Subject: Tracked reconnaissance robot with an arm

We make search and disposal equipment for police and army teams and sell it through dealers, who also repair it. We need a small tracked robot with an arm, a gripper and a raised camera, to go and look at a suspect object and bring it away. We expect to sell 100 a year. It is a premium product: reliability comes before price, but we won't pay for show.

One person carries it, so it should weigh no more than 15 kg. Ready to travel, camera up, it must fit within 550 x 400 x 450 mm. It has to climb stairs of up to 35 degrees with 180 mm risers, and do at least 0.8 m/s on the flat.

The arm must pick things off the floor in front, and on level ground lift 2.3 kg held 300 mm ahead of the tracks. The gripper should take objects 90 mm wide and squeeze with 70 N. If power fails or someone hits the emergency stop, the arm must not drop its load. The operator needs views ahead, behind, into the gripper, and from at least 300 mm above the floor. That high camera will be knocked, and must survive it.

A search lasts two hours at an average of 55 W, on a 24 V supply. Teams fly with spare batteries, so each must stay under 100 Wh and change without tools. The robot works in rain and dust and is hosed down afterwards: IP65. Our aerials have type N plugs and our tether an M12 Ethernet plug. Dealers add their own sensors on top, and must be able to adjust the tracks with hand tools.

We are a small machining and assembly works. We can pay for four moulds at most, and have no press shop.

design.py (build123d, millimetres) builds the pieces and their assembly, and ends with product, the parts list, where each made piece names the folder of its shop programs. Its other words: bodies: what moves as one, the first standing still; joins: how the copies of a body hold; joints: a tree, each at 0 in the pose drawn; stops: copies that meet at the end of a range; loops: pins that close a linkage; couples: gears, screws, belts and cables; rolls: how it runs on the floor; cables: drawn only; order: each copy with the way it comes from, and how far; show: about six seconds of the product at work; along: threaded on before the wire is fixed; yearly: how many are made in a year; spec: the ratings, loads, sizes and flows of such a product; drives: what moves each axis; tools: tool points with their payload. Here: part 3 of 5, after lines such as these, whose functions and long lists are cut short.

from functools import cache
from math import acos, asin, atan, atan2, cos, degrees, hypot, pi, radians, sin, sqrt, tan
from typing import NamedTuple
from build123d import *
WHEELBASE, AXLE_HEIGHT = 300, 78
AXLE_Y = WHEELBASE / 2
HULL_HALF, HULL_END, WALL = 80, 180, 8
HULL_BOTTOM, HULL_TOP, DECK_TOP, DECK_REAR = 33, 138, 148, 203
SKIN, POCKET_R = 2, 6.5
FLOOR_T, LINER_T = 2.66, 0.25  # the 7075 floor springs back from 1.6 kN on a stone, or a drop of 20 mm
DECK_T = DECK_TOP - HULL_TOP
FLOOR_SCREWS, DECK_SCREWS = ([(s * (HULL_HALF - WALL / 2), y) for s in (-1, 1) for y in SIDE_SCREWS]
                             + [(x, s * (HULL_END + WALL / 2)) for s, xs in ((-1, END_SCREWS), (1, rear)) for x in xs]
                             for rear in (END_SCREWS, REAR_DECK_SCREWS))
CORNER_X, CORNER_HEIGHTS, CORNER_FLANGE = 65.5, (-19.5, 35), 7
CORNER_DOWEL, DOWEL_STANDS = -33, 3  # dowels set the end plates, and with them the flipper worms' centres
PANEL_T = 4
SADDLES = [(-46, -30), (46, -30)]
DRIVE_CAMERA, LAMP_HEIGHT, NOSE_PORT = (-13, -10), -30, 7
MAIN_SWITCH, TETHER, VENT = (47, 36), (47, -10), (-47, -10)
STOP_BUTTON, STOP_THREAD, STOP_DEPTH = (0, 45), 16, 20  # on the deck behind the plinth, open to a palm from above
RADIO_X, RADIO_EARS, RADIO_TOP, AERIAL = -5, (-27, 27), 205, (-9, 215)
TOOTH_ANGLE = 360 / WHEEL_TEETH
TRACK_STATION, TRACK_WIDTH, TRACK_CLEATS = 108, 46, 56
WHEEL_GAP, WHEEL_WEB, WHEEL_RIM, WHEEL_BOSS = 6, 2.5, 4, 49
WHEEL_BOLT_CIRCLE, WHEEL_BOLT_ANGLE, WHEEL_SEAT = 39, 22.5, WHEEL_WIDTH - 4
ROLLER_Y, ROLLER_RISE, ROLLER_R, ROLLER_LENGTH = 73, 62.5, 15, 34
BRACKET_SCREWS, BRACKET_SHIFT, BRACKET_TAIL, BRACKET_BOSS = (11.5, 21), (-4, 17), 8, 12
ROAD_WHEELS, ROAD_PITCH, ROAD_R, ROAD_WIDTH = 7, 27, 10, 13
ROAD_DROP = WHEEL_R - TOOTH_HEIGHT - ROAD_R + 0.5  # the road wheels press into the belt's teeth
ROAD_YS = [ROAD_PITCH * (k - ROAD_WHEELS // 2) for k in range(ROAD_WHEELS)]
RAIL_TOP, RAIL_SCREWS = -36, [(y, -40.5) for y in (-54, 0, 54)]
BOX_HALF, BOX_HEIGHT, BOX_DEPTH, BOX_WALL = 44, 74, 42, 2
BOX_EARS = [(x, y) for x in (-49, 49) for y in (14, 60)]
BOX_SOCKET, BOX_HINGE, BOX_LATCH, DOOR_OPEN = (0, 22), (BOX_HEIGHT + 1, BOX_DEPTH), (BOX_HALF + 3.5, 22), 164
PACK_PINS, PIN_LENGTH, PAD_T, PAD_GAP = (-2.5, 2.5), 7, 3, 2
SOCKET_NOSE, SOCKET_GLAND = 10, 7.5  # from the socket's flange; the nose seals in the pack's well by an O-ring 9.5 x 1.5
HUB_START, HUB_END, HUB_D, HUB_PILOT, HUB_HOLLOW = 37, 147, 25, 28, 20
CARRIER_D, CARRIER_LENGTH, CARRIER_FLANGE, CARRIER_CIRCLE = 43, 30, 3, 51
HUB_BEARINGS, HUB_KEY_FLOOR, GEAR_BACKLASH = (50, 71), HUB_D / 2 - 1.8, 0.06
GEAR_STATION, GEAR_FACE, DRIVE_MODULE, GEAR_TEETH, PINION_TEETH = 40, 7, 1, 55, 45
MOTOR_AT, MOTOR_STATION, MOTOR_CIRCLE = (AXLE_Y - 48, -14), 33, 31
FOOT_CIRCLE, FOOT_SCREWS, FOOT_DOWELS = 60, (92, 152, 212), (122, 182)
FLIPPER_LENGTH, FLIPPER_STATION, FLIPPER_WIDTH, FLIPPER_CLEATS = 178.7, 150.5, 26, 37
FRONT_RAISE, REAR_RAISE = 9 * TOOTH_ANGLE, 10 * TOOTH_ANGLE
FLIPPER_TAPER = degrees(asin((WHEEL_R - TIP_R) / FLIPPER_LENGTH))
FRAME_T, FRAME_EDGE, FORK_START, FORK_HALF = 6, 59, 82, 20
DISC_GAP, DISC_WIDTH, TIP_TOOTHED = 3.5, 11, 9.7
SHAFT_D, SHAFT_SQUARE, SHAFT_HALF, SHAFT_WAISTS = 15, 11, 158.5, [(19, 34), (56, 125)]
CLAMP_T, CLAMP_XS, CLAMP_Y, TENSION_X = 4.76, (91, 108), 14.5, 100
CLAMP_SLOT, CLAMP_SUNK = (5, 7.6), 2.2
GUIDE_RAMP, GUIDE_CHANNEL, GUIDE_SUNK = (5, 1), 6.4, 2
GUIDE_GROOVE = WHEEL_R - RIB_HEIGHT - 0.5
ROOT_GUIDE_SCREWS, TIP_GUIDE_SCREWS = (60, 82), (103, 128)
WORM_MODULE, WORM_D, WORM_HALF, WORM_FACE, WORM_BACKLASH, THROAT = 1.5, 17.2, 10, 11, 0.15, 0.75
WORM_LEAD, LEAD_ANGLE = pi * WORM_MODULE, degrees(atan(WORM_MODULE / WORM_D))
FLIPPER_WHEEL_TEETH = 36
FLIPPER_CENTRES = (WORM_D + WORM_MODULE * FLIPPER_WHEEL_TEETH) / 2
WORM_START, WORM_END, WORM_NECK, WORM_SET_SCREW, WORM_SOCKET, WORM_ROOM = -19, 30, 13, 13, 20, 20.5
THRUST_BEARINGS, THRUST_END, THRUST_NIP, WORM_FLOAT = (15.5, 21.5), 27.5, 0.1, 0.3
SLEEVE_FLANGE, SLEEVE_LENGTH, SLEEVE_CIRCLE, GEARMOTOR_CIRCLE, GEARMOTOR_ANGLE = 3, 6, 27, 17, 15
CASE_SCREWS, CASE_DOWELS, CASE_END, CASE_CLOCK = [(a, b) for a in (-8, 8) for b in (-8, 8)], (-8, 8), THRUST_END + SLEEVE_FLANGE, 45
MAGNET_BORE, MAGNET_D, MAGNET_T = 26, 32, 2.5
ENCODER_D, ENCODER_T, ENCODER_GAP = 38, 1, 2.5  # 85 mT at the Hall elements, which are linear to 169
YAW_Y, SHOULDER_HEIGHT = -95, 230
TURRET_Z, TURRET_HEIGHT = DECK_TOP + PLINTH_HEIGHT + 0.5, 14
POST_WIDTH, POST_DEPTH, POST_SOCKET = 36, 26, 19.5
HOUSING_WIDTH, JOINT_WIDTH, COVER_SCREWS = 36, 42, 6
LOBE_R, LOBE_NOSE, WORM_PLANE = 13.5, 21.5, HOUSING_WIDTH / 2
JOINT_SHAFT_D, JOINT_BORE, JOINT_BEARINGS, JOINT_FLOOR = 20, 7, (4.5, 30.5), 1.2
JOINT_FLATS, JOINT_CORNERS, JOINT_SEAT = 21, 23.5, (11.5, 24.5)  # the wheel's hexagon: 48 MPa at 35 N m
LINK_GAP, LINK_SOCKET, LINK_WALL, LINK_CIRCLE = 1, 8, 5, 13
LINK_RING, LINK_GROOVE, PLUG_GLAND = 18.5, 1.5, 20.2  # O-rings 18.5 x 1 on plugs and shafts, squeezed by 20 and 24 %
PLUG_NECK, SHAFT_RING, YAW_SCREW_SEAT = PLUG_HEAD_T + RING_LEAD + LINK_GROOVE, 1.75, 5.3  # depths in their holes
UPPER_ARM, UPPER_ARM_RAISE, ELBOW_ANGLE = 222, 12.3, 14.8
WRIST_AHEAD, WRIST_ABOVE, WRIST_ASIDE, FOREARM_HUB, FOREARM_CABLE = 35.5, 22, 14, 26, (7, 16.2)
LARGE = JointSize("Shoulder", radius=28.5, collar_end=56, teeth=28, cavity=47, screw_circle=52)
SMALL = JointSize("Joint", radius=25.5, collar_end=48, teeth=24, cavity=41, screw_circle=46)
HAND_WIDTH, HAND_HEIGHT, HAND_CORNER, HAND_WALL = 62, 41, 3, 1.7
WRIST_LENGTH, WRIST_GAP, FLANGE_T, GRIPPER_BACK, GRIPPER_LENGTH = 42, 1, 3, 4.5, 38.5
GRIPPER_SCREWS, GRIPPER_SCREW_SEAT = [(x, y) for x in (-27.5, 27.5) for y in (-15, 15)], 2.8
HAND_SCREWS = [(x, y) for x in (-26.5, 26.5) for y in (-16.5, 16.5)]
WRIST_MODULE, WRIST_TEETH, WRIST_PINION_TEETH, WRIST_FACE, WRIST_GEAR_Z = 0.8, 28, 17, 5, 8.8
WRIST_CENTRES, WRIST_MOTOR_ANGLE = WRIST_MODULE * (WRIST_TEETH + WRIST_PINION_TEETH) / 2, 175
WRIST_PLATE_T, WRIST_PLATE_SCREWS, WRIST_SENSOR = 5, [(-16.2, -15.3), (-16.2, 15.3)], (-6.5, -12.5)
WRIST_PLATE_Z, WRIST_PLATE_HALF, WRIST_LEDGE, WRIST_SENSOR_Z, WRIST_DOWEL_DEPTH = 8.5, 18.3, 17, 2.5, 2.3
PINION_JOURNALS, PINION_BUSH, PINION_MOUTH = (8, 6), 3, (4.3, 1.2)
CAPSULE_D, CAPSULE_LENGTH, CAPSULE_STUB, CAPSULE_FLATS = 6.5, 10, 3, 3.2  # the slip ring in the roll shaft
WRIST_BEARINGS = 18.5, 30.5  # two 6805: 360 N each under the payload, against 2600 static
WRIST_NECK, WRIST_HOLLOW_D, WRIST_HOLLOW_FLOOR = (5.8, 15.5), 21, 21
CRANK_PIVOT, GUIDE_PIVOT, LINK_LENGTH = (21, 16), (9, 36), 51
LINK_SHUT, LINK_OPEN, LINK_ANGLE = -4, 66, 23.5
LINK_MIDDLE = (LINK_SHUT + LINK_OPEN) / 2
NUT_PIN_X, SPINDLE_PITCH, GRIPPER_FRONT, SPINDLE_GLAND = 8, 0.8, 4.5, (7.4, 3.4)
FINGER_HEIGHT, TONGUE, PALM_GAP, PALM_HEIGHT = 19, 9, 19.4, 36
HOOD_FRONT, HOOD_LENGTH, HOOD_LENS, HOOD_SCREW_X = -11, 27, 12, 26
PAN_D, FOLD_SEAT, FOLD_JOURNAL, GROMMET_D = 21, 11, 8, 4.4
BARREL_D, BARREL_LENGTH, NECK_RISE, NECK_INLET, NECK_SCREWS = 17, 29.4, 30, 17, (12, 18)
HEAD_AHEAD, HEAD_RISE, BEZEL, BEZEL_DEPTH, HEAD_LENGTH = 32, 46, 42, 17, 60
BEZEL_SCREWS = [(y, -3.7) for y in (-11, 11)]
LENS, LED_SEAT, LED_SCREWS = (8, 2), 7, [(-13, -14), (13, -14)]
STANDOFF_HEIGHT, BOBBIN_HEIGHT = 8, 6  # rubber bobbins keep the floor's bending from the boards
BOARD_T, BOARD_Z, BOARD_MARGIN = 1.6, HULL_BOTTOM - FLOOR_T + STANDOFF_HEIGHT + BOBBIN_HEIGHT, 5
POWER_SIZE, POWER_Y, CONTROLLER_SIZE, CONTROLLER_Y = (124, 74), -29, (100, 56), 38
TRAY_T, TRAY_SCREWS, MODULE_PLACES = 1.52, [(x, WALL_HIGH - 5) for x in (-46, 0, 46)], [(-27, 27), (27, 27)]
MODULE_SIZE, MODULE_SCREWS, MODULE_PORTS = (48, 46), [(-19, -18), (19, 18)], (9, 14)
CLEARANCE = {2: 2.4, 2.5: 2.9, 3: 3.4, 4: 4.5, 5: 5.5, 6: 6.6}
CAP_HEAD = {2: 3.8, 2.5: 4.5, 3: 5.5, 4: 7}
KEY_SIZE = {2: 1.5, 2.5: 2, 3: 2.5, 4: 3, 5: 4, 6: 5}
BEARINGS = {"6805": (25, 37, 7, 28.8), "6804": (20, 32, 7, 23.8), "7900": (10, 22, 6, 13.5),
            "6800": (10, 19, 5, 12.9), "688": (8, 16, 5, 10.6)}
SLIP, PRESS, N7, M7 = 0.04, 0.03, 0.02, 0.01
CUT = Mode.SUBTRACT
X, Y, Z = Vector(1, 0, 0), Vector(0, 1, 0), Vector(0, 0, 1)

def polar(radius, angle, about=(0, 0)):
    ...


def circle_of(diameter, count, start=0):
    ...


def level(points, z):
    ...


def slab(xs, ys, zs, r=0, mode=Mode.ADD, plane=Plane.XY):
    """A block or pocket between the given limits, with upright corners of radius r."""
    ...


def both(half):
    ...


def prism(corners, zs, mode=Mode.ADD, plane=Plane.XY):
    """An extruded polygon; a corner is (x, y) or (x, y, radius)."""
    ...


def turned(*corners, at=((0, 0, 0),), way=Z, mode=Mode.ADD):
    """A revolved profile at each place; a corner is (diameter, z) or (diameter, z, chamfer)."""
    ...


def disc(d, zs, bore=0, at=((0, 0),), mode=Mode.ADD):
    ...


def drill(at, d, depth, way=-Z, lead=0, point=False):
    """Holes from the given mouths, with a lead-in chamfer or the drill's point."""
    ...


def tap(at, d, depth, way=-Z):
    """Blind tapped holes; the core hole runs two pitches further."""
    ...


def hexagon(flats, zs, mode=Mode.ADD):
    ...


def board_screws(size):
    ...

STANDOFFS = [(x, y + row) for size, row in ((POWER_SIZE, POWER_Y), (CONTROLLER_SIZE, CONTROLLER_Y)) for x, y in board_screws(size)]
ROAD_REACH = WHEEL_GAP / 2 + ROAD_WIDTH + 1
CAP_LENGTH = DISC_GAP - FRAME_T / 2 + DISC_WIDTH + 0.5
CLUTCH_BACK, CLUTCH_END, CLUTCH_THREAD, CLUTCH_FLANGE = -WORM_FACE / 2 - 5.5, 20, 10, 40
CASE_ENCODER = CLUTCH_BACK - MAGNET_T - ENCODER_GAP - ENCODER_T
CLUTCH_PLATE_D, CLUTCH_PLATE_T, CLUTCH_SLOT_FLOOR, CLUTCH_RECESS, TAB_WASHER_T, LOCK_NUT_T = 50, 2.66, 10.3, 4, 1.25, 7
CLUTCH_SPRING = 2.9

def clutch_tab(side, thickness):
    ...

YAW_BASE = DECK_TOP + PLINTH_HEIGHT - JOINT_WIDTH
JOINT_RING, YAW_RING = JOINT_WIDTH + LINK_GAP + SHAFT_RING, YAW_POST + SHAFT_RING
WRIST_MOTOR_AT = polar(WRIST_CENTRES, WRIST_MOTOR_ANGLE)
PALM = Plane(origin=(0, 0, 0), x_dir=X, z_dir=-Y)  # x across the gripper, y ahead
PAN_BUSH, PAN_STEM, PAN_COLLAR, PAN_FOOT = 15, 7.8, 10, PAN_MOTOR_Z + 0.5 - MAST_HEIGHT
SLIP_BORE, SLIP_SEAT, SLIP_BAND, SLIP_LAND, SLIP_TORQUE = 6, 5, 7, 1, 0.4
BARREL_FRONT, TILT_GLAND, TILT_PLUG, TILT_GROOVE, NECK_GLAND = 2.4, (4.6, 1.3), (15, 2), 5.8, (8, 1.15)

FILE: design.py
@cache
def make_tilt_barrel():
    """Holds the tilt motor along Z; the neck rises along Y, and its foot reaches back along X."""
    half, r, reach = BARREL_LENGTH / 2, BARREL_D / 2, NECK_SCREWS[-1] + 3.5
    with BuildPart() as barrel:
        disc(BARREL_D, both(half))
        prism([(-r, 0), (r, 0), (r - 2.5, 12, 8), (r - 2.5, NECK_RISE - 3, 3.2), (reach, NECK_RISE - 3), (reach, NECK_RISE), (-r, NECK_RISE)], both(5))
        drill([(0, 0, -half)], *TILT_PLUG, Z, lead=0.3)
        drill([(0, 0, -half)], 12, BARREL_LENGTH - BARREL_FRONT, Z)
        drill([(0, TILT_GROOVE, -half)], 3, half, Z)  # the motor's leads run to the neck in this groove
        drill([(0, 0, half - BARREL_FRONT)], *TILT_GLAND, Z)  # O-ring 3 x 1
        drill([(0, 0, half)], 3.2, BARREL_FRONT)
        drill([(0, NECK_RISE, 0)], *NECK_GLAND, -Y)  # O-ring 5 x 1.5
        drill([(x, NECK_RISE, 0) for x in NECK_SCREWS], CLEARANCE[2.5], 3, -Y)
        drill([(0, NECK_RISE, 0)], 4.5, NECK_RISE, -Y)
        drill([(r - 2.5, NECK_INLET, 0)], GROMMET_D, r - 2.5, -X)
        drill([(0, -r, 9)], 3, 4, Y)
    return barrel.part


@cache
def make_tilt_pivot():
    plug, depth, journal = TILT_PLUG[0] - SLIP, TILT_PLUG[1], SLIP_BORE - SLIP
    with BuildPart() as pivot:
        turned((0, -depth), (plug, -depth, 0.3), (plug, 0), (journal, 0), (journal, 9, 0.3), (0, 9))
    return pivot.part


@cache
def make_camera_head():
    """The face is z = 0 and looks along +Z."""
    low = NECK_RISE - HEAD_RISE
    with BuildPart() as head:
        slab(both(BEZEL / 2), both(BEZEL / 2), (-BEZEL_DEPTH, 0), 8)
        chamfer(head.edges().group_by(Axis.Z)[-1], 0.6)
        slab((-9, BEZEL / 2 - 0.5), (low, low + 30.5), (-HEAD_LENGTH, -BEZEL_DEPTH), 4)
        slab(both(19.5), both(19.5), (-1.5, 0), 6.5, CUT)
        slab(both(18.5), both(18.5), (-LED_SEAT, 0), 5.5, CUT)
        drill([(*LENS, 0)], 20, HEAD_LENGTH - SKIN)
        tap(level(LED_SCREWS, -LED_SEAT), 2, 4.5)
        drill([(LENS[0] + x, LENS[1], -HEAD_LENGTH) for x in both(5)], CLEARANCE[2], SKIN, Z)
        tap([(0, low, -HEAD_AHEAD - z) for z in NECK_SCREWS], 2.5, 6, Y)
        drill([(0, low, -HEAD_AHEAD)], 4.5, 19, Y)
        drill([(-BEZEL / 2, *point) for point in BEZEL_SCREWS], 2, 3, X)  # M2 ports, through which the head is flushed dry
    return head.part


# ---------------------------------------------------------------- Circuit boards

def hull_board_features(size):
    slab(both(size[0] / 2), both(size[1] / 2), (0, BOARD_T), 2)
    drill(level(board_screws(size), BOARD_T), 3.2, BOARD_T)


@cache
def make_power_board():
    with BuildPart() as board:
        hull_board_features(POWER_SIZE)
    return board.part


@cache
def make_controller_board():
    with BuildPart() as board:
        hull_board_features(CONTROLLER_SIZE)
    return board.part


@cache
def make_encoder_board():
    with BuildPart() as board:
        disc(ENCODER_D, (0, ENCODER_T), 24.5)
    return board.part


@cache
def make_led_board():
    with BuildPart() as board:
        slab(both(18.2), both(18.2), (0, BOARD_T), 5.5)
        drill([(*LENS, BOARD_T)], 14, BOARD_T)
        drill(level(LED_SCREWS, BOARD_T), 2.2, BOARD_T)
    return board.part


# ---------------------------------------------------------------- Bought parts

@cache
def make_screw(standard, d, length):
    shank = [(0, -length), (d, -length, 0.12 * d)]
    with BuildPart() as screw:
        if standard == "ISO4762":
            turned(*shank, (d, 0), (CAP_HEAD[d], 0), (CAP_HEAD[d], d, 0.08 * d), (0, d))
            hexagon(KEY_SIZE[d], (0.45 * d, d), CUT)
        elif standard == "ISO7380":
            turned(*shank, (d, 0), (1.89 * d, 0), (1.89 * d, 0.08 * d), (1.72 * d, 0.22 * d), (0.78 * d, 0.55 * d), (0, 0.55 * d))
            hexagon(0.62 * d, (0.2 * d, d), CUT)
        elif standard == "ISO10642":
            turned(*shank, (d, -0.62 * d), (2.24 * d, 0), (0, 0))
            hexagon(0.64 * d, (-0.44 * d, 0), CUT)
        elif standard == "ISO4026":
            turned(*shank, (d, 0), (0, 0))
            hexagon(d / 2, (-0.5 * d, 0), CUT)
        elif standard == "ISO4017":
            turned(*shank, (d, 0), (0, 0))
            hexagon(1.75 * d, (0, 0.7 * d))
        else:
            turned((0, -length), (0.2 * d, -length), (d, 0.8 * d - length), (d, 0), (1.9 * d, 0), (1.9 * d, 0.83 * d, 0.33 * d), (0, 0.83 * d))
    return screw.part


@cache
def make_ring(bore, outside, width):
    """A washer, bush, magnet or bearing ring."""
    with BuildPart() as ring:
        disc(outside, (0, width), bore)
    return ring.part


def make_inner_ring(number):
    bore, _, width, shoulder = BEARINGS[number]
    return make_ring(bore, shoulder, width)


def make_outer_ring(number):
    _, outside, width, shoulder = BEARINGS[number]
    with BuildPart() as ring:
        disc(outside, (0, width), 2 * outside - shoulder - (outside - BEARINGS[number][0]))
        disc(outside, (0.3, width - 0.3), shoulder + 0.2)
    return ring.part


def make_seal(bore, outside, width):
    with BuildPart() as seal:
        turned((outside - 1.6, 0), (outside, 0), (outside, width), (bore + 1, width), (bore, 1.4), (bore, 1), (bore + 1.6, 1),
               (bore + 2.4, width - 1), (outside - 1.6, width - 1))
    return seal.part


def make_o_ring(bore, cord):
    with BuildPart() as ring:
        Torus((bore + cord) / 2, cord / 2)
    return ring.part


def make_clip(groove, outside, width, mouth):
    with BuildPart() as clip:
        disc(outside, (0, width), groove)
        slab((0, outside), both(mouth / 2), (0, width), mode=CUT)
    return clip.part


def make_dowel(d, length):
    with BuildPart() as dowel:
        turned((0, 0), (d, 0, 0.1 * d), (d, length, 0.1 * d), (0, length))
    return dowel.part


def make_key(height, length):
    """Lies along Z on x = 0."""
    with BuildPart() as key:
        with BuildSketch(Plane.YZ):
            SlotOverall(length, 5, rotation=90)
        extrude(amount=height)
    return key.part


def make_disc_spring(outside, bore, thickness, height):
    """DIN 2093, at its fitted height."""
    with BuildPart() as spring:
        turned((bore, height - thickness), (outside - 2, 0), (outside, 0), (outside, thickness), (bore + 2, height), (bore, height))
    return spring.part


def make_lock_nut():
    with BuildPart() as nut:
        turned((25, 0), (32, 0), (38, 1.7), (38, LOCK_NUT_T), (25, LOCK_NUT_T))
        with PolarLocations(19, 4):
            Box(4, 5, 2 * LOCK_NUT_T, mode=CUT)
    return nut.part


def make_tab_washer():
    """DIN 5406 MB 5, with one of its tabs bent into the nut."""
    with BuildPart() as washer:
        disc(32, (0, TAB_WASHER_T), 25.1)
        clutch_tab(1, TAB_WASHER_T)
        with PolarLocations(18, 12, 360 / 13, 360 * 12 / 13):
            Box(6, 4.8, TAB_WASHER_T, align=(Align.CENTER, Align.CENTER, Align.MIN))
        slab((15, 18), both(2.4), (0, TAB_WASHER_T))
        slab((17.1, 17.1 + TAB_WASHER_T), both(2.4), (0, 5))
    return washer.part


def make_tolerance_ring():
    """A split band of spring steel whose waves press on the bore."""
    with BuildPart() as ring:
        disc(SLIP_SEAT + 0.3, (0, SLIP_BAND))
        disc(1, (0.6, SLIP_BAND - 0.6), at=circle_of(SLIP_BORE + 0.08 - 1, 10, 18))
        drill([(0, 0, 0)], SLIP_SEAT, SLIP_BAND, Z)
        slab((0, SLIP_BORE), both(0.15), (0, SLIP_BAND), mode=CUT)
    return ring.part


def make_slip_ring_case():
    """Its collar lies on the shaft's end at z = 0."""
    with BuildPart() as case:
        turned((4.56, -0.5), (8, -0.5), (8, 0), (CAPSULE_D - SLIP, 0), (CAPSULE_D - SLIP, CAPSULE_LENGTH, 0.3), (0, CAPSULE_LENGTH), (0, 7), (4.56, 7))
    return case.part


def make_slip_ring_core():
    with BuildPart() as core:
        turned((0, -CAPSULE_STUB), (4.5, -CAPSULE_STUB, 0.3), (4.5, 6.9), (0, 6.9))
        for side in (-1, 1):
            slab(both(3), (side * CAPSULE_FLATS / 2, side * 3), (-CAPSULE_STUB, -0.5), mode=CUT)
    return core.part


def make_insert():
    with BuildPart() as insert:
        disc(4, (-4, 0), 3)
    return insert.part


def make_pan_bush():
    with BuildPart() as bush:
        turned((12, -PAN_BUSH), (14, -PAN_BUSH, 0.3), (14, -1), (20, -1), (20, 0), (12, 0, 0.5))
    return bush.part


def make_standoff():
    with BuildPart() as standoff:  # its head and groove, which clinch it in the floor, are left out
        disc(4.2, (0, STANDOFF_HEIGHT))
        drill([(0, 0, STANDOFF_HEIGHT)], 3, 5)
    return standoff.part


def make_bobbin():
    """Rubber between two steel ends, one with a stud and one tapped."""
    with BuildPart() as bobbin:
        turned((0, -4), (3, -4, 0.3), (3, 0), (7, 0), (7, BOBBIN_HEIGHT), (0, BOBBIN_HEIGHT))
        drill([(0, 0, BOBBIN_HEIGHT)], 3, 4.2)
    return bobbin.part


def make_latch_post():
    with BuildPart() as post:
        turned((0, -3.7), (3, -3.7, 0.3), (3, 0), (5.4, 0), (5.4, BOX_WALL - 0.05), (4, BOX_WALL - 0.05), (4, 5.1),
               (5.4, 5.1), (5.4, 6.3, 0.5), (0, 6.3))
    return post.part


def make_latch_button():
    """Lies over the door's edge; a quarter turn with two fingers frees it."""
    with BuildPart() as button:
        slab((-9, 7), both(2.7), (BOX_WALL + 0.02, 5.05), 2.5)
        drill([(0, 0, 0)], 4.06, 6, Z)
    return button.part


# Gearmotors: diameter, length, gearhead's length, pilot, shaft, shaft's length, face screws' size and places
TRACK_MOTOR = (40, 100, 38, 22, 8, 21, 3, circle_of(MOTOR_CIRCLE, 4))
JOINT_MOTOR = (22, 64, 37, 10, 6, 23, 2.5, circle_of(GEARMOTOR_CIRCLE, 3))
WRIST_MOTOR = (22, 52, 37, 10, 4, 12, 2.5, circle_of(GEARMOTOR_CIRCLE, 2, 90))

GRIP_MOTOR = (16, 59, 31, SPINDLE_GLAND[0], 5, 33, 2, circle_of(12, 2))
MAST_MOTOR = (12, 24, 10, 0, 3, 13, 0, [])
MOTOR_END, DRIVER_SIZE = THRUST_END + SLEEVE_LENGTH + JOINT_MOTOR[1], (22, 16, 6)


def make_motor_case(d, length, head, pilot, shaft, _, screw, places):
    """The face is z = 0, and the case lies behind it."""
    with BuildPart() as case:
        turned((0, -length), (d - 0.4, -length, 0.5), (d - 0.4, -head), (d - SLIP, -head), (d - SLIP, 0, 0.2), (0, 0))
        if pilot:
            disc(pilot - SLIP, (0, 1.5))
            drill(level(places, 0), screw, 2.4 * screw)
        disc(shaft + 0.06, (-8, 2), mode=CUT)
    return case.part


def make_motor_shaft(motor, flat=True):
    d, length = motor[4:6]
    with BuildPart() as shaft:
        turned((0, -7.9), (d, -7.9), (d, length, 0.3), (0, length))
        if flat:
            slab((d / 2 - 0.5, d), both(d), (3, length), mode=CUT)
    return shaft.part


def make_module(height):
    """A cased electronic unit with two tapped holes underneath, and a row of keyed sockets beside its fins."""
    with BuildPart() as module:
        slab(both(MODULE_SIZE[0] / 2), both(MODULE_SIZE[1] / 2), (0, height), 2)
        with Locations((0, -10, height)), GridLocations(6, 0, 7, 1):
            Box(3, 30, 6, mode=CUT)
        with Locations((0, MODULE_PORTS[1], height)), GridLocations(MODULE_PORTS[0], 0, 5, 1):
            Box(7.5, 7.5, 8, mode=CUT)
        drill(level(MODULE_SCREWS, 0), 3, 6, Z)
    return module.part


def make_servo_driver():
    """Keyed sockets along both sides: supply and CAN in and on, the motor, and the joint's sensor."""
    length, width, height = DRIVER_SIZE
    with BuildPart() as driver:
        slab(both(length / 2), both(width / 2), (0, height), 1.5)
        with Locations((0, 0, height / 2 + 0.5)), GridLocations(length / 2, width, 2, 2):
            Box(8, 8, 3.5, mode=CUT)
    return driver.part


def make_battery_pack():
    """A webbing strap lies on its face, and lifts to pull it out. Its live contacts are female, sunk under the floor of a well in its back."""
    face, well = BOX_DEPTH - PAD_GAP, SOCKET_NOSE - SKIN + 0.5
    with BuildPart() as pack:
        slab(both(BOX_HALF - BOX_WALL - 0.3), (BOX_WALL, BOX_HEIGHT - BOX_WALL - 0.4), (BOX_WALL, face), 4)
        slab(both(24), (49, 69), (face - 5, face), 4, CUT)
        slab(both(32), (49, 59), (face - 0.5, face + 1))
        drill([(*BOX_SOCKET, BOX_WALL)], 12, well - BOX_WALL, Z, lead=1)
        drill([(BOX_SOCKET[0] + x, BOX_SOCKET[1], well) for x in PACK_PINS], 3.5, PIN_LENGTH + 0.5, Z, lead=0.4)
    return pack.part


def make_battery_socket():
    """Its pins are dead while the pack is out, behind their ideal diode."""
    with BuildPart() as socket:
        turned((0, -SOCKET_NOSE), (11.9, -SOCKET_NOSE, 0.5), (11.9, 0), (16, 0), (16, 6, 0.6), (0, 6))
        disc(13, [z - SOCKET_GLAND for z in both(1)], 9.5, mode=CUT)
        turned((0, 0), (3.5, 0), (3.5, PIN_LENGTH, 0.6), (0, PIN_LENGTH), at=[(x, 0, -SOCKET_NOSE) for x in PACK_PINS], way=-Z)
    return socket.part


def make_fitting(thread, depth, head, height):
    """A round panel fitting: the head stands on z = 0."""
    with BuildPart() as fitting:
        turned((0, -depth), (thread, -depth, 0.5), (thread, 0), (head, 0), (head, height, 0.6), (0.65 * head, height),
               (0.6 * head, height - 0.6), (0, height - 0.6))
    return fitting.part


def make_stop_button():
    with BuildPart() as button:
        turned((0, -STOP_DEPTH), (STOP_THREAD, -STOP_DEPTH, 0.5), (STOP_THREAD, 0), (21, 0), (21, 4), (15, 4), (15, 10), (29, 10), (29, 16, 1.5),
               (14, 18), (0, 18))
    return button.part


def make_lamp():
    with BuildPart() as lamp:
        slab(both(21), both(4.5), (0, 2), 4)
    return lamp.part


def make_saddle():
    with BuildPart() as saddle:
        slab(both(7), both(4), (-8, 0), 1)
        drill([(0, 0, 0)], 4, 8)
    return saddle.part


def make_radio():
    """Its ears lie on the deck's rear edge at z = 0."""
    top = RADIO_TOP - DECK_TOP + DECK_T / 2
    with BuildPart() as radio:
        slab(both(22), (-20, top), (0, 25), 1)
        slab(both(31), both(4.5), (0, 3), 2)
        drill([(x, 0, 3) for x in RADIO_EARS], CLEARANCE[3], 3)
        turned((0, 0), (16, 0), (16, 16), (10, 16), (10, 9), (0, 9), at=[(RADIO_X - AERIAL[0], top, AERIAL[1] - DECK_REAR)], way=Y)
    return radio.part


def make_aerial_socket():
    with BuildPart() as socket:  # type N, 5/8-24
        turned((0, -6), (10, -6), (10, 0), (15.8, 0), (15.8, 7), (19, 7, 0.5), (19, 14, 0.5), (15.8, 14), (15.8, 20, 0.6), (8, 20), (8, 12), (0, 12))
        hexagon(18, (0, 4))
    return socket.part


def make_mast_camera():
    """Its back is z = 0."""
    with BuildPart() as camera:
        turned((0, 0), (19.8, 0), (19.8, 20), (13, 20), (13, 55.5, 0.5), (9, 55.5), (7, 54.5), (0, 54.5))
        drill([(x, 0, 0) for x in both(5)], 2, 5, Z)
    return camera.part


def make_gripper_camera():
    with BuildPart() as camera:
        turned((0, -17), (13.9, -17), (13.9, 0, 0.6), (10, 0), (9, -0.6), (0, -0.6))
    return camera.part


def make_window():
    with BuildPart() as window:
        slab(both(19.4), both(19.4), (-1.5, 0), 6.5)
    return window.part


# ---------------------------------------------------------------- Places, bodies and order of assembly

PLACES, BODIES, SCREWS = {}, {"hull": []}, {}
ORDER, JOINS, JOINTS, STOPS, COUPLES, LOOPS, DRIVES = [], [], [], [], [], [], []
BENCH = [ORDER]
FLIP = Rot(X=180)


def frame(origin, x, z):
    return Plane(origin, x_dir=x, z_dir=z).location


def spot(place, *point):
    return [round(v, 3) for v in (place * Pos(*point or (0, 0, 0))).position]


def heading(place, way):
    return [round(v, 5) for v in (place * Pos(way)).position - place.position]


def copy(piece, body, place):
    PLACES.setdefault(piece, []).append(place)
    name = f"{piece}-{len(PLACES[piece])}"
    BODIES.setdefault(body, []).append(name)
    return name


def put(names, way, travel, **more):
    BENCH[-1].append({"put": names, "from": way, "travel": travel, **more} if BENCH[-1] else {"put": names})


def fit(piece, body, place, way=Z, travel=40, **more):
    """One copy, which comes from `way` in its own coordinates."""
    name = copy(piece, body, place)
    put([name], heading(place, way), travel, **more)
    return name


def screws(standard, d, length, body, places, points=((0, 0),), z=0, sunk=0):
    """Machine screws are set with thread locker."""
    piece = f"Screw {standard} {'M' * standard.startswith('ISO')}{d}x{length}"
    SCREWS[piece] = standard, d, length
    places = places if isinstance(places, list) else [places]
    names = [copy(piece, body, place * Pos(x, y, z)) for place in places for x, y in points]
    put(names, heading(places[0], Z), length + sunk + 1)
    return names


def seal(names, *hosts):
    JOINS.extend([name, host, "glue"] for name in names for host in hosts)


def dowels(body, place, points, host):
    for point in points:
        JOINS.append([fit("Dowel", body, place * Pos(*point), travel=8), host, "press"])


def bearing(kind, place, inner, outer, way=Z, travel=40):
    """inner and outer: the body and the copy that carry each ring."""
    rings = [copy(f"{kind} bearing {ring}", body, place) for ring, (body, _) in (("inner", inner), ("outer", outer))]
    put(rings, heading(place, way), travel)
    # Seats of k6 and K7 are drawn at their nominal size
    JOINS.extend([ring, host, "press"] for ring, (_, host) in zip(rings, (inner, outer)) if host)


def coming(piece):
    return f"{piece}-{len(PLACES.get(piece, [])) + 1}"


def motor(kind, place, body, rotor, turn=0, travel=40):
    parts = [copy(f"{kind} motor", body, place), copy(f"{kind} motor shaft", rotor, place * Rot(Z=turn))]
    put(parts, heading(place, -Z), travel)
    return parts


def servo_driver(body, place, host, way=Z):
    JOINS.append([fit("Servo driver", body, place, way), host, "glue"])  # heat-conducting adhesive pad


def begin():
    BENCH.append([])


def set_aside(name):
    ORDER.append({"group": name, "steps": BENCH.pop()})
    return [f"@{name}"]


def hinge(name, on, place, limits=None, moves=None, **more):
    JOINTS.append({"name": name, "type": "hinge", "on": on, "moves": moves or name, "at": spot(place), "axis": heading(place, Z),
                   **({"range": list(limits)} if limits else {}), **more})


def drive(joint, by, rated, peak, speed, brake=True):
    DRIVES.append({"joint": joint, "by": by, "rated": rated, "peak": peak, "speed": speed, "brake": brake})


SIDES, ENDS = {1: "left", -1: "right"}, {-1: "front", 1: "rear"}
MODULES = {1: ("Computer", "Track driver"), -1: ("Network module", "Track driver")}
MODULE_HEIGHTS = {"Computer": 20, "Network module": 14, "Track driver": 18}
IDLERS, SIDE_PLATES = {side: {} for side in SIDES}, ("Side plate-1", "Side plate-2")


def side_frame(side):
    """On the middle plane at the axles' height: Z outward, Y up."""
    return frame((0, 0, AXLE_HEIGHT), Y * side, X * side)


def axle_frame(side, end):
    return side_frame(side) * Pos(X=side * end * AXLE_Y)


def end_frame(end):
    return frame((0, end * HULL_END, AXLE_HEIGHT), X * -end, Y * end)


def case_frame(end):
    return frame((0, end * AXLE_Y, AXLE_HEIGHT), Y * -end, X * end)


def meshing(toward, gear, pinion):
    """The angle at which a pinion meshes with a gear that lies `toward` from it."""
    return (toward + ((toward + 180) * gear + 180) / pinion) % (360 / pinion)


def far_bearing(joint, body, axis, case):
    """The worm's far bearing is pressed home by its outer ring before the wheel goes in, and stays there when the worm is drawn."""
    bearing("Worm", axis * frame((WORM_START - WORM_FLOAT, 0, 0), Y, X), (f"{joint} worm", None), (body, case), travel=70)


def worm_cartridge(joint, body, axis, wheel, count, wheel_angle, sense=1, clock=0):
    """Worm, thrust bearings, sleeve and gearmotor, screwed into mesh along the X of `axis`. Returns the motor's parts."""
    rotor, lying = f"{joint} worm", axis * frame((0, 0, 0), Y, X)
    turn = -count * (wheel_angle + 90)
    place, sleeve = lying * Rot(Z=turn), lying * Pos(Z=THRUST_END) * Rot(Z=clock)
    face = sleeve * Pos(Z=SLEEVE_LENGTH) * Rot(Z=GEARMOTOR_ANGLE) * FLIP
    begin()
    worm = fit("Worm", rotor, place)
    for z in THRUST_BEARINGS:  # face to face
        bearing("Thrust", lying * Pos(Z=z), (rotor, worm), (body, None), Z, 20)
    JOINS.append([fit("Worm circlip", rotor, place * Pos(Z=THRUST_END), travel=8), worm, "snap"])
    shaft = set_aside(f"{joint} worm with bearings")
    begin()
    fit("Motor sleeve", body, sleeve)
    parts = motor("Joint", face, body, rotor, clock + GEARMOTOR_ANGLE - turn, 50)
    screws("ISO10642", 2.5, 8, body, face, JOINT_MOTOR[-1], SLEEVE_LENGTH - SLEEVE_FLANGE)
    put(shaft, heading(lying, -Z), 25)
    JOINS.append([worm, parts[1], "glue"])  # retaining compound, beside the set screw on the flat
    screws("ISO4026", 3, 4, rotor, place * frame((WORM_NECK / 2, 0, WORM_SET_SCREW), Y, X))
    put(set_aside(f"{joint} cartridge"), heading(lying, Z), 80, lead=round(WORM_LEAD, 4), at=spot(lying))
    screws("ISO4762", 2.5, 8, body, sleeve, circle_of(SLEEVE_CIRCLE, 4), SLEEVE_FLANGE, 30)
    servo_driver(body, lying * Pos(Z=MOTOR_END), parts[0])
    hinge(rotor, body, lying)
    COUPLES.append({"follows": rotor, "drive": joint, "ratio": -sense * count, "between": [worm, wheel]})
    return parts


def build_hub(side, end, wall):
    axle, body = axle_frame(side, end), f"{SIDES[side]} {ENDS[end]} wheel"
    carrier = fit("Bearing carrier", "hull", axle * Pos(Z=HULL_HALF))
    seal([carrier], wall)
    seal(screws("ISO10642", 3, 10, "hull", axle, circle_of(CARRIER_CIRCLE, 4, 45), HULL_HALF + CARRIER_FLANGE), carrier)
    bearing("Hub", axle * Pos(Z=HUB_BEARINGS[1]), (body, coming("Hub")), ("hull", carrier))
    JOINS.append([fit("Hub seal", "hull", axle * Pos(Z=HULL_HALF + CARRIER_FLANGE - 4)), carrier, "press"])
    begin()
    hub, half = fit("Hub", body, axle * Pos(Z=TRACK_STATION)), axle * Pos(Z=TRACK_STATION - WHEEL_GAP / 2) * FLIP
    fit("Main wheel", body, half, travel=75)
    screws("ISO4762", 4, 20, body, half, circle_of(WHEEL_BOLT_CIRCLE, 4, WHEEL_BOLT_ANGLE), WHEEL_SEAT)
    for piece, station, way in (("Shaft bush", HUB_START, -Z), ("Outer shaft bush", HUB_END - 18, Z), ("Shaft seal", HUB_END - 3, Z)):
        JOINS.append([fit(piece, body, axle * Pos(Z=station), way), hub, "press"])
    # A tube backs the outboard bearing's inner ring as the hub goes in; the inboard bearing follows, pressed by both its rings at once.
    put(set_aside(f"{body} hub"), heading(axle, Z), 60)
    bearing("Hub", axle * Pos(Z=HUB_BEARINGS[0]), (body, hub), ("hull", carrier), -Z)
    if side == end:
        fit("Hub key", body, axle * Pos(HUB_KEY_FLOOR, 0, GEAR_STATION + 5), X, 10)
        fit("Hub gear", body, axle * Pos(Z=GEAR_STATION), -Z)
    else:
        fit("Hub spacer", body, axle * Pos(Z=GEAR_STATION), -Z)
    JOINS.append([fit("Hub circlip", body, axle * Pos(Z=GEAR_STATION - 1.2), -Z, 10), hub, "snap"])
    hinge(body, "hull", axle * Pos(Z=HUB_BEARINGS[1]))


def build_side(side):
    """A side plate with its hubs, track motor, road wheels, rollers, battery box and tray."""
    plate, name = side_frame(side) * Pos(Z=HULL_HALF), SIDES[side]
    inside = plate * Pos(Z=-WALL) * Rot(Y=180)
    begin()
    wall = fit("Side plate", "hull", plate)
    mount, rotor, wheel = side_frame(side) * Pos(*MOTOR_AT, MOTOR_STATION), f"{name} pinion", f"{name} {ENDS[side]} wheel"
    toward = degrees(atan2(-MOTOR_AT[1], AXLE_Y - MOTOR_AT[0]))
    turn = meshing(toward, GEAR_TEETH, PINION_TEETH) - 40
    begin()
    bracket = fit("Motor bracket", "hull", mount)
    dowels("hull", mount, level([polar(FOOT_CIRCLE / 2, a) for a in FOOT_DOWELS], HULL_HALF - WALL - MOTOR_STATION - 6), bracket)
    drive(wheel, motor("Track", mount, "hull", rotor, turn), 4, 8, 780)
    screws("ISO10642", 3, 10, "hull", mount, TRACK_MOTOR[-1], 4)
    seat = mount * Pos(Z=GEAR_STATION - MOTOR_STATION) * Rot(Z=turn)
    pinion = fit("Drive pinion", rotor, seat)
    screws("ISO4026", 4, 5, rotor, seat * frame((8.5, 0, 11), Y, X))
    put(set_aside(f"{name} track drive"), heading(mount, -Z), 45)
    seal([bracket, *screws("ISO10642", 4, 16, "hull", plate, [polar(FOOT_CIRCLE / 2, a, MOTOR_AT) for a in FOOT_SCREWS])], wall)
    hinge(rotor, "hull", mount)
    for end in ENDS:
        build_hub(side, end, wall)
    COUPLES.append({"follows": rotor, "drive": wheel, "ratio": -GEAR_TEETH / PINION_TEETH,
                    "between": [pinion, f"Hub gear-{len(PLACES['Hub gear'])}"]})

    begin()
    rail = fit("Rail", "hull", plate)
    for k, y in enumerate(ROAD_YS, 1):
        middle = side_frame(side) * Pos(y, -ROAD_DROP, TRACK_STATION)
        for row, place in (("outer", middle), ("inner", middle * FLIP)):
            road = f"{name} {row} road wheel {k}"
            IDLERS[side][road] = fit("Road wheel", road, place * Pos(Z=WHEEL_GAP / 2 + 0.2))
            hinge(road, "hull", place * Pos(Z=ROAD_WIDTH / 2))
            if row == "outer":
                JOINS.append([axle := fit("Road axle", "hull", middle), rail, "press"])
        JOINS.append([fit("Axle clip", "hull", middle * Pos(Z=-ROAD_REACH - 0.72) * Rot(Z=90), -X, 12), axle, "snap"])
    put(set_aside(f"{name} rail"), heading(plate, Z), 60)
    seal([rail, *screws("ISO4762", 4, 16, "hull", inside, RAIL_SCREWS)], wall)

    for end in ENDS:
        eye, roller = plate * Pos(side * end * ROLLER_Y, ROLLER_RISE), f"{name} {ENDS[end]} roller"
        middle = eye * Pos(Z=TRACK_STATION - HULL_HALF)
        fit("Roller bracket", "hull", eye)
        for y in BRACKET_SCREWS:
            fit("Bracket washer", "hull", seat := plate * Pos(side * end * ROLLER_Y, y, BRACKET_TAIL), travel=8)
            screws("ISO4762", 4, 16, "hull", seat, z=0.8)
        IDLERS[side][roller] = fit("Roller", roller, middle, Y)
        fit("Roller pin", "hull", eye, travel=55)
        hinge(roller, "hull", middle)

    box, lid, lock, cells = plate * Pos(Y=RAIL_TOP), f"{name} door", f"{name} door latch", f"{name} pack"
    latch = box * Pos(*BOX_LATCH, BOX_DEPTH)
    begin()
    case = fit("Battery box", "hull", box)
    JOINS.append([fit("Latch insert", "hull", latch, travel=8), case, "press"])  # melted in
    pack = fit("Battery pack", cells, box, travel=50)
    begin()
    door = fit("Battery door", lid, box)
    JOINS.append([fit("Battery pad", lid, box * Pos(Z=BOX_DEPTH - PAD_T), -Z), door, "glue"])
    put(set_aside(lid), heading(box, Z), 40)
    JOINS.append([fit("Hinge pin", "hull", box * frame((-BOX_HALF + 4, *BOX_HINGE), Y, X), travel=90), case, "glue"])
    button = [copy(piece, body, latch) for piece, body in (("Latch post", "hull"), ("Latch button", lock))]
    put(button, heading(latch, Z), 10)
    hinge(lock, "hull", latch, holds_by=button)
    hinge(lid, "hull", box * frame((0, *BOX_HINGE), Y, -X), (0, DOOR_OPEN), after={lock: 90}, holds_by="hand")
    STOPS.extend({"joint": lid, "at": at, "between": [door, met]} for at, met in ((0, case), (DOOR_OPEN, f"Main track-{len(PLACES['Rail'])}")))
    JOINTS.append({"name": cells, "type": "slide", "on": "hull", "moves": cells, "at": spot(box, 0, BOX_HEIGHT / 2, BOX_DEPTH / 2),
                   "axis": heading(box, Z), "range": [0, BOX_DEPTH + 8], "after": {lock: 90, lid: DOOR_OPEN}, "comes_out": True})
    STOPS.append({"joint": cells, "at": 0, "between": [pack, case]})
    put(set_aside(f"{name} battery"), heading(plate, Z), 60)
    seal([case, *screws("TAPPING", 2.9, 9.5, "hull", box * Pos(Z=-SKIN) * Rot(Y=180), BOX_EARS)], wall)
    begin()
    JOINS.append([fit("Battery socket", "hull", socket := box * Pos(*BOX_SOCKET, -SKIN) * FLIP), wall, "glue"])
    fit("Pack O-ring", "hull", socket * Pos(Z=-SOCKET_GLAND), -Z, 15)
    put(set_aside(f"{name} battery socket"), heading(socket, Z), 20)
    begin()
    fit("Tray", "hull", inside)
    for piece, point in zip(MODULES[side], MODULE_PLACES):
        fit(piece, "hull", inside * Pos(*point, TRAY_T))
        screws("ISO7380", 3, 6, "hull", [inside * Pos(*point) * Pos(*p) * FLIP for p in MODULE_SCREWS])
    put(set_aside(f"{name} tray"), heading(inside, Z), 30)
    screws("ISO7380", 3, 6, "hull", inside, TRAY_SCREWS, TRAY_T)
    for end in ENDS:
        dowels("hull", end_frame(end), [(-side * end * (HULL_HALF - WALL / 2), CORNER_DOWEL, DOWEL_STANDS - 10)], wall)
    return set_aside(f"{name} side")


def build_flipper_drive(end):
    """The cross shaft with its slip clutch, and the gear case with its worm."""
    axle, body = case_frame(end), f"{ENDS[end]} flippers"
    begin()
    keyed = axle * Rot(Z=flipper_raise(end))
    fit("Flipper shaft", body, keyed)
    fit("Shaft key", body, keyed * Pos(SHAFT_D / 2 - 3, 0, 2), X, 10)
    hub = fit("Clutch hub", body, keyed, -Z, 180)
    screws("ISO4026", 3, 10, body, keyed * frame((-10 - (SHAFT_D - SLIP) / 2, 0, CLUTCH_BACK + 2.5), Y, -X))
    JOINS.append([fit("Magnet ring", body, keyed * Pos(Z=CLUTCH_BACK - MAGNET_T), -Z, 160), hub, "glue"])
    wheel = fit("Flipper worm wheel", body, keyed, Z, 170)
    stack = keyed * Pos(Z=WORM_FACE / 2)
    for piece, height in (("Clutch plate", CLUTCH_PLATE_T), ("Disc spring", CLUTCH_SPRING), ("Tab washer", TAB_WASHER_T), ("Lock nut", LOCK_NUT_T)):
        fit(piece, body, stack, Z, 160)
        stack *= Pos(Z=height)
    begin()
    case = fit("Gear case", "hull", axle)
    far_bearing(body, "hull", axle * Pos(Y=-FLIPPER_CENTRES), case)
    JOINS.append([fit("Encoder board", "hull", axle * Pos(Z=CASE_ENCODER)), case, "glue"])
    dowels("hull", end_frame(end), [(x, FLIPPER_CENTRES, DOWEL_STANDS - 10) for x in CASE_DOWELS], case)
    put(set_aside(f"{ENDS[end]} gear case"), heading(axle, -Z), 180)
    parts = worm_cartridge(body, "hull", axle * Pos(Y=-FLIPPER_CENTRES), wheel, FLIPPER_WHEEL_TEETH, flipper_raise(end), clock=CASE_CLOCK)
    drive(body, parts, 25, 35, 21)
    hinge(body, "hull", axle)
    return set_aside(f"{ENDS[end]} flipper drive")


def flipper_raise(end):
    return REAR_RAISE if end > 0 else FRONT_RAISE


def build_end_plate(end):
    plate = end_frame(end)
    panel = plate * Pos(Z=PANEL_T)
    begin()
    wall = fit(f"{ENDS[end].title()} plate", "hull", plate)
    fit("Drive camera", "hull", plate * Pos(*DRIVE_CAMERA, WALL))
    JOINS.append([fit("Lamp grommet", "hull", plate * Pos(Y=LAMP_HEIGHT), -Z, 8), wall, "glue"])
    JOINS.append([fit("Lamp", "hull", panel * Pos(Y=LAMP_HEIGHT)), wall, "glue"])
    for point in SADDLES:
        fit("Cable saddle", "hull", plate * Pos(*point), -Z)
        seal(screws("ISO4762", 4, 12, "hull", panel, [point]), wall)
    if end > 0:
        for piece, point in (("Main switch", MAIN_SWITCH), ("Tether socket", TETHER), ("Vent", VENT)):
            fit(piece, "hull", panel * Pos(*point))
    put(set_aside(f"{ENDS[end]} end"), heading(plate, Z), 40)
    seal([wall], *SIDE_PLATES)
    seal(screws("ISO4762", 4, 10, "hull", panel, [(x, y) for x in both(CORNER_X) for y in CORNER_HEIGHTS]), wall)
    seal(screws("ISO4762", 4, 10, "hull", panel * Pos(Y=FLIPPER_CENTRES), CASE_SCREWS), wall)


POWER_BOARD, CONTROLLER_BOARD = (Pos(0, y, BOARD_Z) for y in (POWER_Y, CONTROLLER_Y))


def build_floor():
    under = Pos(Z=HULL_BOTTOM - FLOOR_T)
    begin()
    floor = fit("Floor", "hull", under)
    JOINS.extend([fit("Standoff", "hull", under * Pos(*point), -Z, 10), floor, "press"] for point in STANDOFFS)
    JOINS.append([fit("Floor liner", "hull", Pos(Z=HULL_BOTTOM)), floor, "glue"])  # self-adhesive
    for point in STANDOFFS:
        fit("Board bobbin", "hull", under * Pos(*point, STANDOFF_HEIGHT), travel=8)
    for piece, board, size in (("Power board", POWER_BOARD, POWER_SIZE), ("Controller board", CONTROLLER_BOARD, CONTROLLER_SIZE)):
        fit(piece, "hull", board)
        screws("ISO7380", 3, 5, "hull", board, board_screws(size), BOARD_T)
    put(set_aside("floor"), [0, 0, -1], 90)
    seal([floor], *SIDE_PLATES, "Front plate-1", "Rear plate-1")
    seal(screws("ISO7380", 3, 8, "hull", under * FLIP, FLOOR_SCREWS), floor)


def belt(piece, body, place):
    name, cord = copy(piece, body, place), copy(f"{piece} cord", body, place)
    JOINS.append([name, cord, "overmould"])
    BENCH[-1].extend({"put": [layer], "in_place": "wound"} for layer in (name, cord))
    return name


def build_track(side):
    """The belt, then the outer wheel halves with the inner flipper wheels, and the flippers."""
    bolts, halves = circle_of(WHEEL_BOLT_CIRCLE, 4, WHEEL_BOLT_ANGLE), {}
    wheels = {end: (f"{SIDES[side]} {ENDS[end]} wheel", axle_frame(side, end)) for end in ENDS}
    track = belt("Main track", "hull", side_frame(side) * Pos(Z=TRACK_STATION))
    for end, (body, axle) in wheels.items():
        halves[end] = fit("Main wheel", body, axle * Pos(Z=TRACK_STATION + WHEEL_GAP / 2), travel=55)
        disc_place = axle * Pos(Z=FLIPPER_STATION - DISC_GAP - DISC_WIDTH)
        driver = fit("Inner flipper wheel", body, disc_place)
        screws("ISO4762", 4, 35, body, disc_place, bolts, 4.5)
        build_flipper(side, end, body, driver)
    for joint, idler in {wheels[-side][0]: halves[-side], **IDLERS[side]}.items():
        COUPLES.append({"follows": joint, "drive": wheels[side][0], "between": [idler, halves[side]], "belt": track})


def build_flipper(side, end, wheel, driver):
    body, name = f"{ENDS[end]} flippers", f"{SIDES[side]} {ENDS[end]}"
    axle = axle_frame(side, end) * Pos(Z=FLIPPER_STATION)
    arm = axle * Rot(Z=flipper_raise(end) if side == end else 180 - flipper_raise(end))
    tip, jack, idlers = arm * Pos(X=FLIPPER_LENGTH), arm * frame((TENSION_X, 0, 0), Z, -X), {}
    begin()
    slider = fit("Tip slider", body, arm)
    fit("Tension block", body, jack, travel=25)
    screws("ISO4017", 4, 25, body, jack, z=TENSION_X - FORK_START - 2.8)
    JOINS.append([pin := fit("Tip axle", body, tip), slider, "press"])
    fit("Flipper frame", body, arm, -X, 70)
    for edge, way, clamp in ((arm, Z, "Clamp plate"), (arm * FLIP, -Z, "Mirrored clamp plate")):
        run, rise = edge * Rot(Z=-FLIPPER_TAPER), way * (FRAME_T + CLAMP_T) / 2
        fit("Nut plate", body, edge * Pos(-rise), -way)
        fit(clamp, body, edge * Pos(rise), way)
        screws("ISO4762", 4, 14, body, arm, [(x, way.Z * CLAMP_Y) for x in CLAMP_XS], FRAME_T / 2 + CLAMP_T - CLAMP_SUNK)
        for piece, holes in (("Root guide", ROOT_GUIDE_SCREWS), ("Tip guide", TIP_GUIDE_SCREWS)):
            fit(piece, body, run, Y)
            screws("ISO7380", 3, 8, body, run * frame((0, GUIDE_GROOVE, 0), X, Y), [(x, 0) for x in holes], -GUIDE_SUNK, 6)
    for row, place in (("outer", tip * Pos(Z=DISC_GAP)), ("inner", tip * FLIP * Pos(Z=DISC_GAP))):
        idler = f"{name} {row} idler"
        begin()
        idlers[idler] = fit("Tip idler", idler, place)
        JOINS.append([ring := fit("Tip ring", idler, place), idlers[idler], "press"])
        JOINS.append([coming("Tip bearing outer"), ring, "glue"])  # retaining compound
        bearing("Tip", place * Pos(Z=3), (body, pin), (idler, None))
        put(set_aside(idler), heading(place, Z), 20)
        screws("ISO7380", 5, 8, body, place, z=8)
        hinge(idler, body, place * Pos(Z=5))
    put(set_aside(f"{name} flipper"), heading(arm, Z), 40)
    track = belt("Flipper track", body, arm)
    outer, place = f"{name} outer wheel", axle * Pos(Z=DISC_GAP) * Rot(Z=TOOTH_ANGLE * (9 if end > 0 else 1))
    begin()
    idlers[outer] = fit("Outer flipper wheel", outer, place)
    JOINS.append([fit("Wheel bush", outer, place), idlers[outer], "press"])
    put(set_aside(outer), heading(arm, Z), 30)
    fit("Hub cap", body, arm * Pos(Z=FRAME_T / 2))
    screws("ISO10642", 6, 16, body, arm, z=FRAME_T / 2 + CAP_LENGTH)
    hinge(outer, body, place * Pos(Z=5))
    COUPLES.extend({"follows": joint, "drive": wheel, "between": [pulley, driver], "belt": track} for joint, pulley in idlers.items())


def build_joint(joint, place, size, shaft, body, link, angle, sense=1):
    """Fills a housing on `body` with its shaft, which belongs to `link` and stands at `angle`. Returns the motor's parts."""
    keyed, lid = place * Rot(Z=angle), place * Pos(Z=HOUSING_WIDTH)
    case = fit(f"{size.name} housing", body, place)
    far_bearing(joint, body, place * Pos(0, -size.centres, WORM_PLANE), case)
    begin()
    axle = fit(shaft, link, keyed)
    wheel = fit(f"{size.name} worm wheel", link, keyed * Pos(Z=WORM_PLANE), -Z, 30)
    JOINS.append([fit("Magnet ring", link, keyed * Pos(Z=JOINT_SEAT[1]), travel=60), axle, "glue"])  # the driver is taught its zero
    bearing("Joint", place * Pos(Z=JOINT_BEARINGS[0]), (link, axle), (body, case), -Z)
    if shaft == "Joint shaft":
        dowels(link, keyed, level(circle_of(LINK_CIRCLE, 3, 60), JOINT_WIDTH + LINK_GAP + LINK_SOCKET - 5.5), axle)
    put(set_aside(f"{joint} shaft"), heading(place, Z), 40)
    parts = worm_cartridge(joint, body, place * Pos(0, -size.centres, WORM_PLANE), wheel, size.teeth, angle, sense)
    begin()
    cover = fit(f"{size.name} cover", body, lid)
    fit("Shoulder O-ring" if size is LARGE else "Cover O-ring", body, lid * Pos(Z=-2.5), -Z, 10)
    bearing("Joint", place * Pos(Z=JOINT_BEARINGS[1]), (link, None), (body, cover), -Z)
    JOINS.append([fit("Joint seal", body, place * Pos(Z=JOINT_WIDTH - 4.1)), cover, "press"])
    JOINS.append([fit("Encoder board", body, place * Pos(Z=JOINT_BEARINGS[1]) * Rot(Z=-130) * FLIP), cover, "glue"])
    put(set_aside(f"{joint} cover"), heading(place, Z), 55)
    fit("Link O-ring", link, place * Pos(Z=JOINT_RING if shaft == "Joint shaft" else YAW_RING), travel=25)
    return parts


def join_link(body, socket, width):
    """Screws a link to its joint shaft and plugs it; the socket's Z points away from the housing."""
    screws("ISO4762", 3, 12, body, socket, circle_of(LINK_CIRCLE, 3), LINK_SOCKET + LINK_WALL, width)
    begin()
    fit("Link plug", body, socket * Pos(Z=width))
    fit("Link O-ring", body, socket * Pos(Z=width - PLUG_NECK + LINK_GROOVE / 2), -Z, 8)
    put(set_aside(f"{body} plug"), heading(socket, Z), 40)


YAW = frame((0, YAW_Y, YAW_BASE), Y, Z)
POST = Pos(0, YAW_Y, TURRET_Z + TURRET_HEIGHT)
POST_SIDE = frame((-POST_WIDTH / 2, YAW_Y, SHOULDER_HEIGHT), Y, X)
SHOULDER = POST_SIDE * Pos(Z=-LINK_GAP - JOINT_WIDTH) * Rot(Z=UPPER_ARM_RAISE)
ELBOW = SHOULDER * Pos(UPPER_ARM, SMALL.centres - LARGE.centres, HOUSING_WIDTH) * Rot(Y=180)
FOREARM = ELBOW * Pos(Z=JOINT_WIDTH + LINK_GAP) * Rot(Z=ELBOW_ANGLE)
WRIST = FOREARM * frame((WRIST_AHEAD, WRIST_ABOVE, WRIST_ASIDE), -Z, X)
GRIPPER = WRIST * Pos(Z=WRIST_LENGTH + WRIST_GAP + GRIPPER_BACK + GRIPPER_LENGTH)
HOOD = GRIPPER * Pos(0, HAND_HEIGHT / 2, HOOD_FRONT)


def nut_travel(angle):
    return CRANK_PIVOT[1] + (CRANK_PIVOT[0] - NUT_PIN_X) * tan(radians(angle - LINK_MIDDLE))


def pin_and_clip(piece, body, place, grip, turn=0):
    head = place * FLIP * Pos(Z=grip / 2)
    pin = fit(piece, body, head, travel=grip + 4)
    JOINS.append([fit("Pin clip", body, head * Pos(Z=-grip - 0.72) * Rot(Z=turn), -X, 8), pin, "snap"])


def build_gripper():
    palm = GRIPPER * PALM.location
    nut_place = palm * Pos(Y=nut_travel(LINK_ANGLE))
    begin()
    fit("Gripper body", "gripper", GRIPPER)
    fit("Gland O-ring", "gripper", GRIPPER * Pos(Z=SPINDLE_GLAND[1] - GRIPPER_FRONT - 0.95), -Z, 45)
    parts = motor("Grip", GRIPPER * Pos(Z=-GRIPPER_FRONT), "gripper", "spindle", travel=75)
    seal(screws("ISO10642", 2, 8, "gripper", GRIPPER, GRIP_MOTOR[-1]), "Gripper body-1")
    servo_driver("gripper", GRIPPER * frame((0, HAND_WALL - HAND_HEIGHT / 2, -21), Z, Y), "Gripper body-1", -X)
    begin()
    nut = fit("Gripper nut", "nut", nut_place)
    JOINS.extend([fit("Nut pin", "nut", nut_place * Pos(x, 0, -9)), nut, "press"] for x in both(NUT_PIN_X))
    put(set_aside("gripper nut"), heading(palm, Y), 40)
    JOINTS.append({"name": "grip", "type": "slide", "on": "gripper", "moves": "nut", "at": spot(nut_place), "axis": heading(palm, Y),
                   "range": [round(nut_travel(a) - nut_travel(LINK_ANGLE), 2) for a in (LINK_SHUT, LINK_OPEN)]})
    hinge("spindle", "gripper", GRIPPER * Pos(Z=-GRIPPER_FRONT))
    COUPLES.append({"follows": "spindle", "drive": "grip", "ratio": -360 / SPINDLE_PITCH, "between": [parts[1], nut]})
    drive("grip", parts, 630, 700, 3)  # 80 N at the fingers
    for side, name in SIDES.items():
        half, swing = palm * Rot(Y=90 - 90 * side), Rot(Z=-LINK_ANGLE)
        reach = polar(LINK_LENGTH, 90 - LINK_ANGLE)
        roots = [palm * Pos(side * x, y) for x, y in (CRANK_PIVOT, GUIDE_PIVOT)]
        tips = [root * Pos(side * reach[0], reach[1]) for root in roots]
        for kind, pivot, root in zip(("crank", "guide"), (CRANK_PIVOT, GUIDE_PIVOT), roots):
            fit(f"{kind.title()} link", f"{name} {kind}", half * Pos(*pivot) * swing, Vector(polar(1, LINK_MIDDLE)) if kind == "crank" else Y)
            pin_and_clip("Palm pin", "gripper", root, PALM_HEIGHT, 90)
            hinge(f"{name} {kind}", "gripper", root)
        fit("Finger", f"{name} finger", half * Pos(*CRANK_PIVOT) * Pos(*reach), Y)
        for tip in tips:
            pin_and_clip("Finger pin", f"{name} finger", tip, FINGER_HEIGHT, 90)
        hinge(f"{name} finger", f"{name} crank", tips[0])
        LOOPS.append({"between": [f"{name} finger", f"{name} guide"], "at": spot(tips[1]), "axis": heading(palm, Z)})
        LOOPS.append({"type": "slot", "between": [f"{name} crank", "nut"], "at": spot(nut_place, side * NUT_PIN_X, 0, 0),
                      "axis": heading(palm, Z), "along": heading(half * swing, Vector(polar(1, LINK_MIDDLE)))})
    seal([hood := fit("Camera hood", "gripper", HOOD, Y)], "Gripper body-1")
    screws("ISO4762", 2.5, 6, "gripper", HOOD * frame((0, 2, -HOOD_LENGTH / 2), X, Y), [(x, 0) for x in both(HOOD_SCREW_X)])
    JOINS.append([fit("Gripper camera", "gripper", HOOD * Pos(Y=HOOD_LENS)), hood, "glue"])
    return set_aside("gripper")

def build_hand():
    gripper, gears = build_gripper(), WRIST * Pos(Z=WRIST_GEAR_Z)
    cage, neck = WRIST * Pos(Z=WRIST_PLATE_Z), WRIST * Pos(Z=WRIST_NECK[0])
    begin()
    box = fit("Wrist box", "forearm", WRIST)
    bearing("Wrist", WRIST * Pos(Z=WRIST_BEARINGS[1]), ("gripper", "Wrist flange-1"), ("forearm", box))
    JOINS.append([fit("Hub seal", "forearm", WRIST * Pos(Z=WRIST_LENGTH - 4)), box, "press"])
    # A tube backs the front bearing's inner ring as the bare flange goes in; the rear bearing follows, pressed by both its rings at once.
    flange = fit("Wrist flange", "gripper", WRIST, travel=45)
    bearing("Wrist", WRIST * Pos(Z=WRIST_BEARINGS[0]), ("gripper", flange), ("forearm", box), -Z)
    JOINS.append([fit("Hub circlip", "gripper", WRIST * Pos(Z=WRIST_BEARINGS[0] - 1.2), -Z), "Wrist flange-1", "snap"])
    gear = fit("Wrist gear", "gripper", gears, -Z)
    JOINS.append([fit("Wrist circlip", "gripper", gears * Pos(Z=-1), -Z), "Wrist flange-1", "snap"])
    JOINS.append([fit("Wrist magnet", "gripper", neck * Pos(Z=-0.1), -Z), "Wrist flange-1", "glue"])
    put(capsule := [copy("Slip ring case", "gripper", neck), copy("Slip ring core", "forearm", neck)], heading(WRIST, -Z), 25)
    JOINS.append([capsule[0], "Wrist flange-1", "glue"])
    put(gripper, heading(WRIST, Z), 45)
    seal([flange, *screws("ISO4762", 2.5, 40, "gripper", GRIPPER, GRIPPER_SCREWS, -GRIPPER_SCREW_SEAT, 30)], "Gripper body-1")
    servo_driver("forearm", WRIST * frame((HAND_WIDTH / 2 - HAND_WALL, 0, 20), Z, -X), box, -X)
    mount, turn = cage * Pos(*WRIST_MOTOR_AT), meshing(WRIST_MOTOR_ANGLE - 180, WRIST_TEETH, WRIST_PINION_TEETH)
    begin()
    bridge, height = fit("Pinion bridge", "forearm", cage), WRIST_LEDGE - WRIST_PLATE_Z
    JOINS.append([fit("Front pinion bush", "forearm", mount * Pos(Z=height - PINION_BUSH)), bridge, "press"])
    JOINS.extend([fit("Hollow dowel", "forearm", cage * Pos(*point, height / 2 - 6)), bridge, "press"] for point in WRIST_PLATE_SCREWS)
    support = set_aside("pinion bridge")
    begin()
    plate = fit("Wrist motor plate", "forearm", cage)
    JOINS.append([fit("Rear pinion bush", "forearm", mount * Pos(Z=-PINION_BUSH)), plate, "press"])
    JOINS.append([fit("Home sensor", "forearm", WRIST * Pos(*WRIST_SENSOR, WRIST_SENSOR_Z), -Z), plate, "glue"])
    parts = motor("Wrist", mount * Pos(Z=-WRIST_PLATE_T), "forearm", "wrist pinion", turn)
    screws("ISO10642", 2.5, 10, "forearm", mount, WRIST_MOTOR[-1])
    pinion = fit("Wrist pinion", "wrist pinion", gears * Pos(*WRIST_MOTOR_AT) * Rot(Z=turn))
    put(support, heading(WRIST, Z), 20)
    put(set_aside("wrist drive"), heading(WRIST, -Z), 40)
    screws("ISO4762", 2.5, 20, "forearm", cage * FLIP, WRIST_PLATE_SCREWS, WRIST_PLATE_T)
    seal([fit("Forearm", "forearm", FOREARM, -X, 60)], box)
    screws("ISO4762", 2.5, 8, "forearm", WRIST * FLIP, HAND_SCREWS, FLANGE_T)
    hinge("wrist", "forearm", WRIST * Pos(Z=WRIST_BEARINGS[1]), both(180), "gripper")
    hinge("wrist pinion", "forearm", mount)
    COUPLES.append({"follows": "wrist pinion", "drive": "wrist", "ratio": -WRIST_TEETH / WRIST_PINION_TEETH, "between": [pinion, gear]})
    drive("wrist", parts, 3, 4.5, 60, False)
    return set_aside("hand")
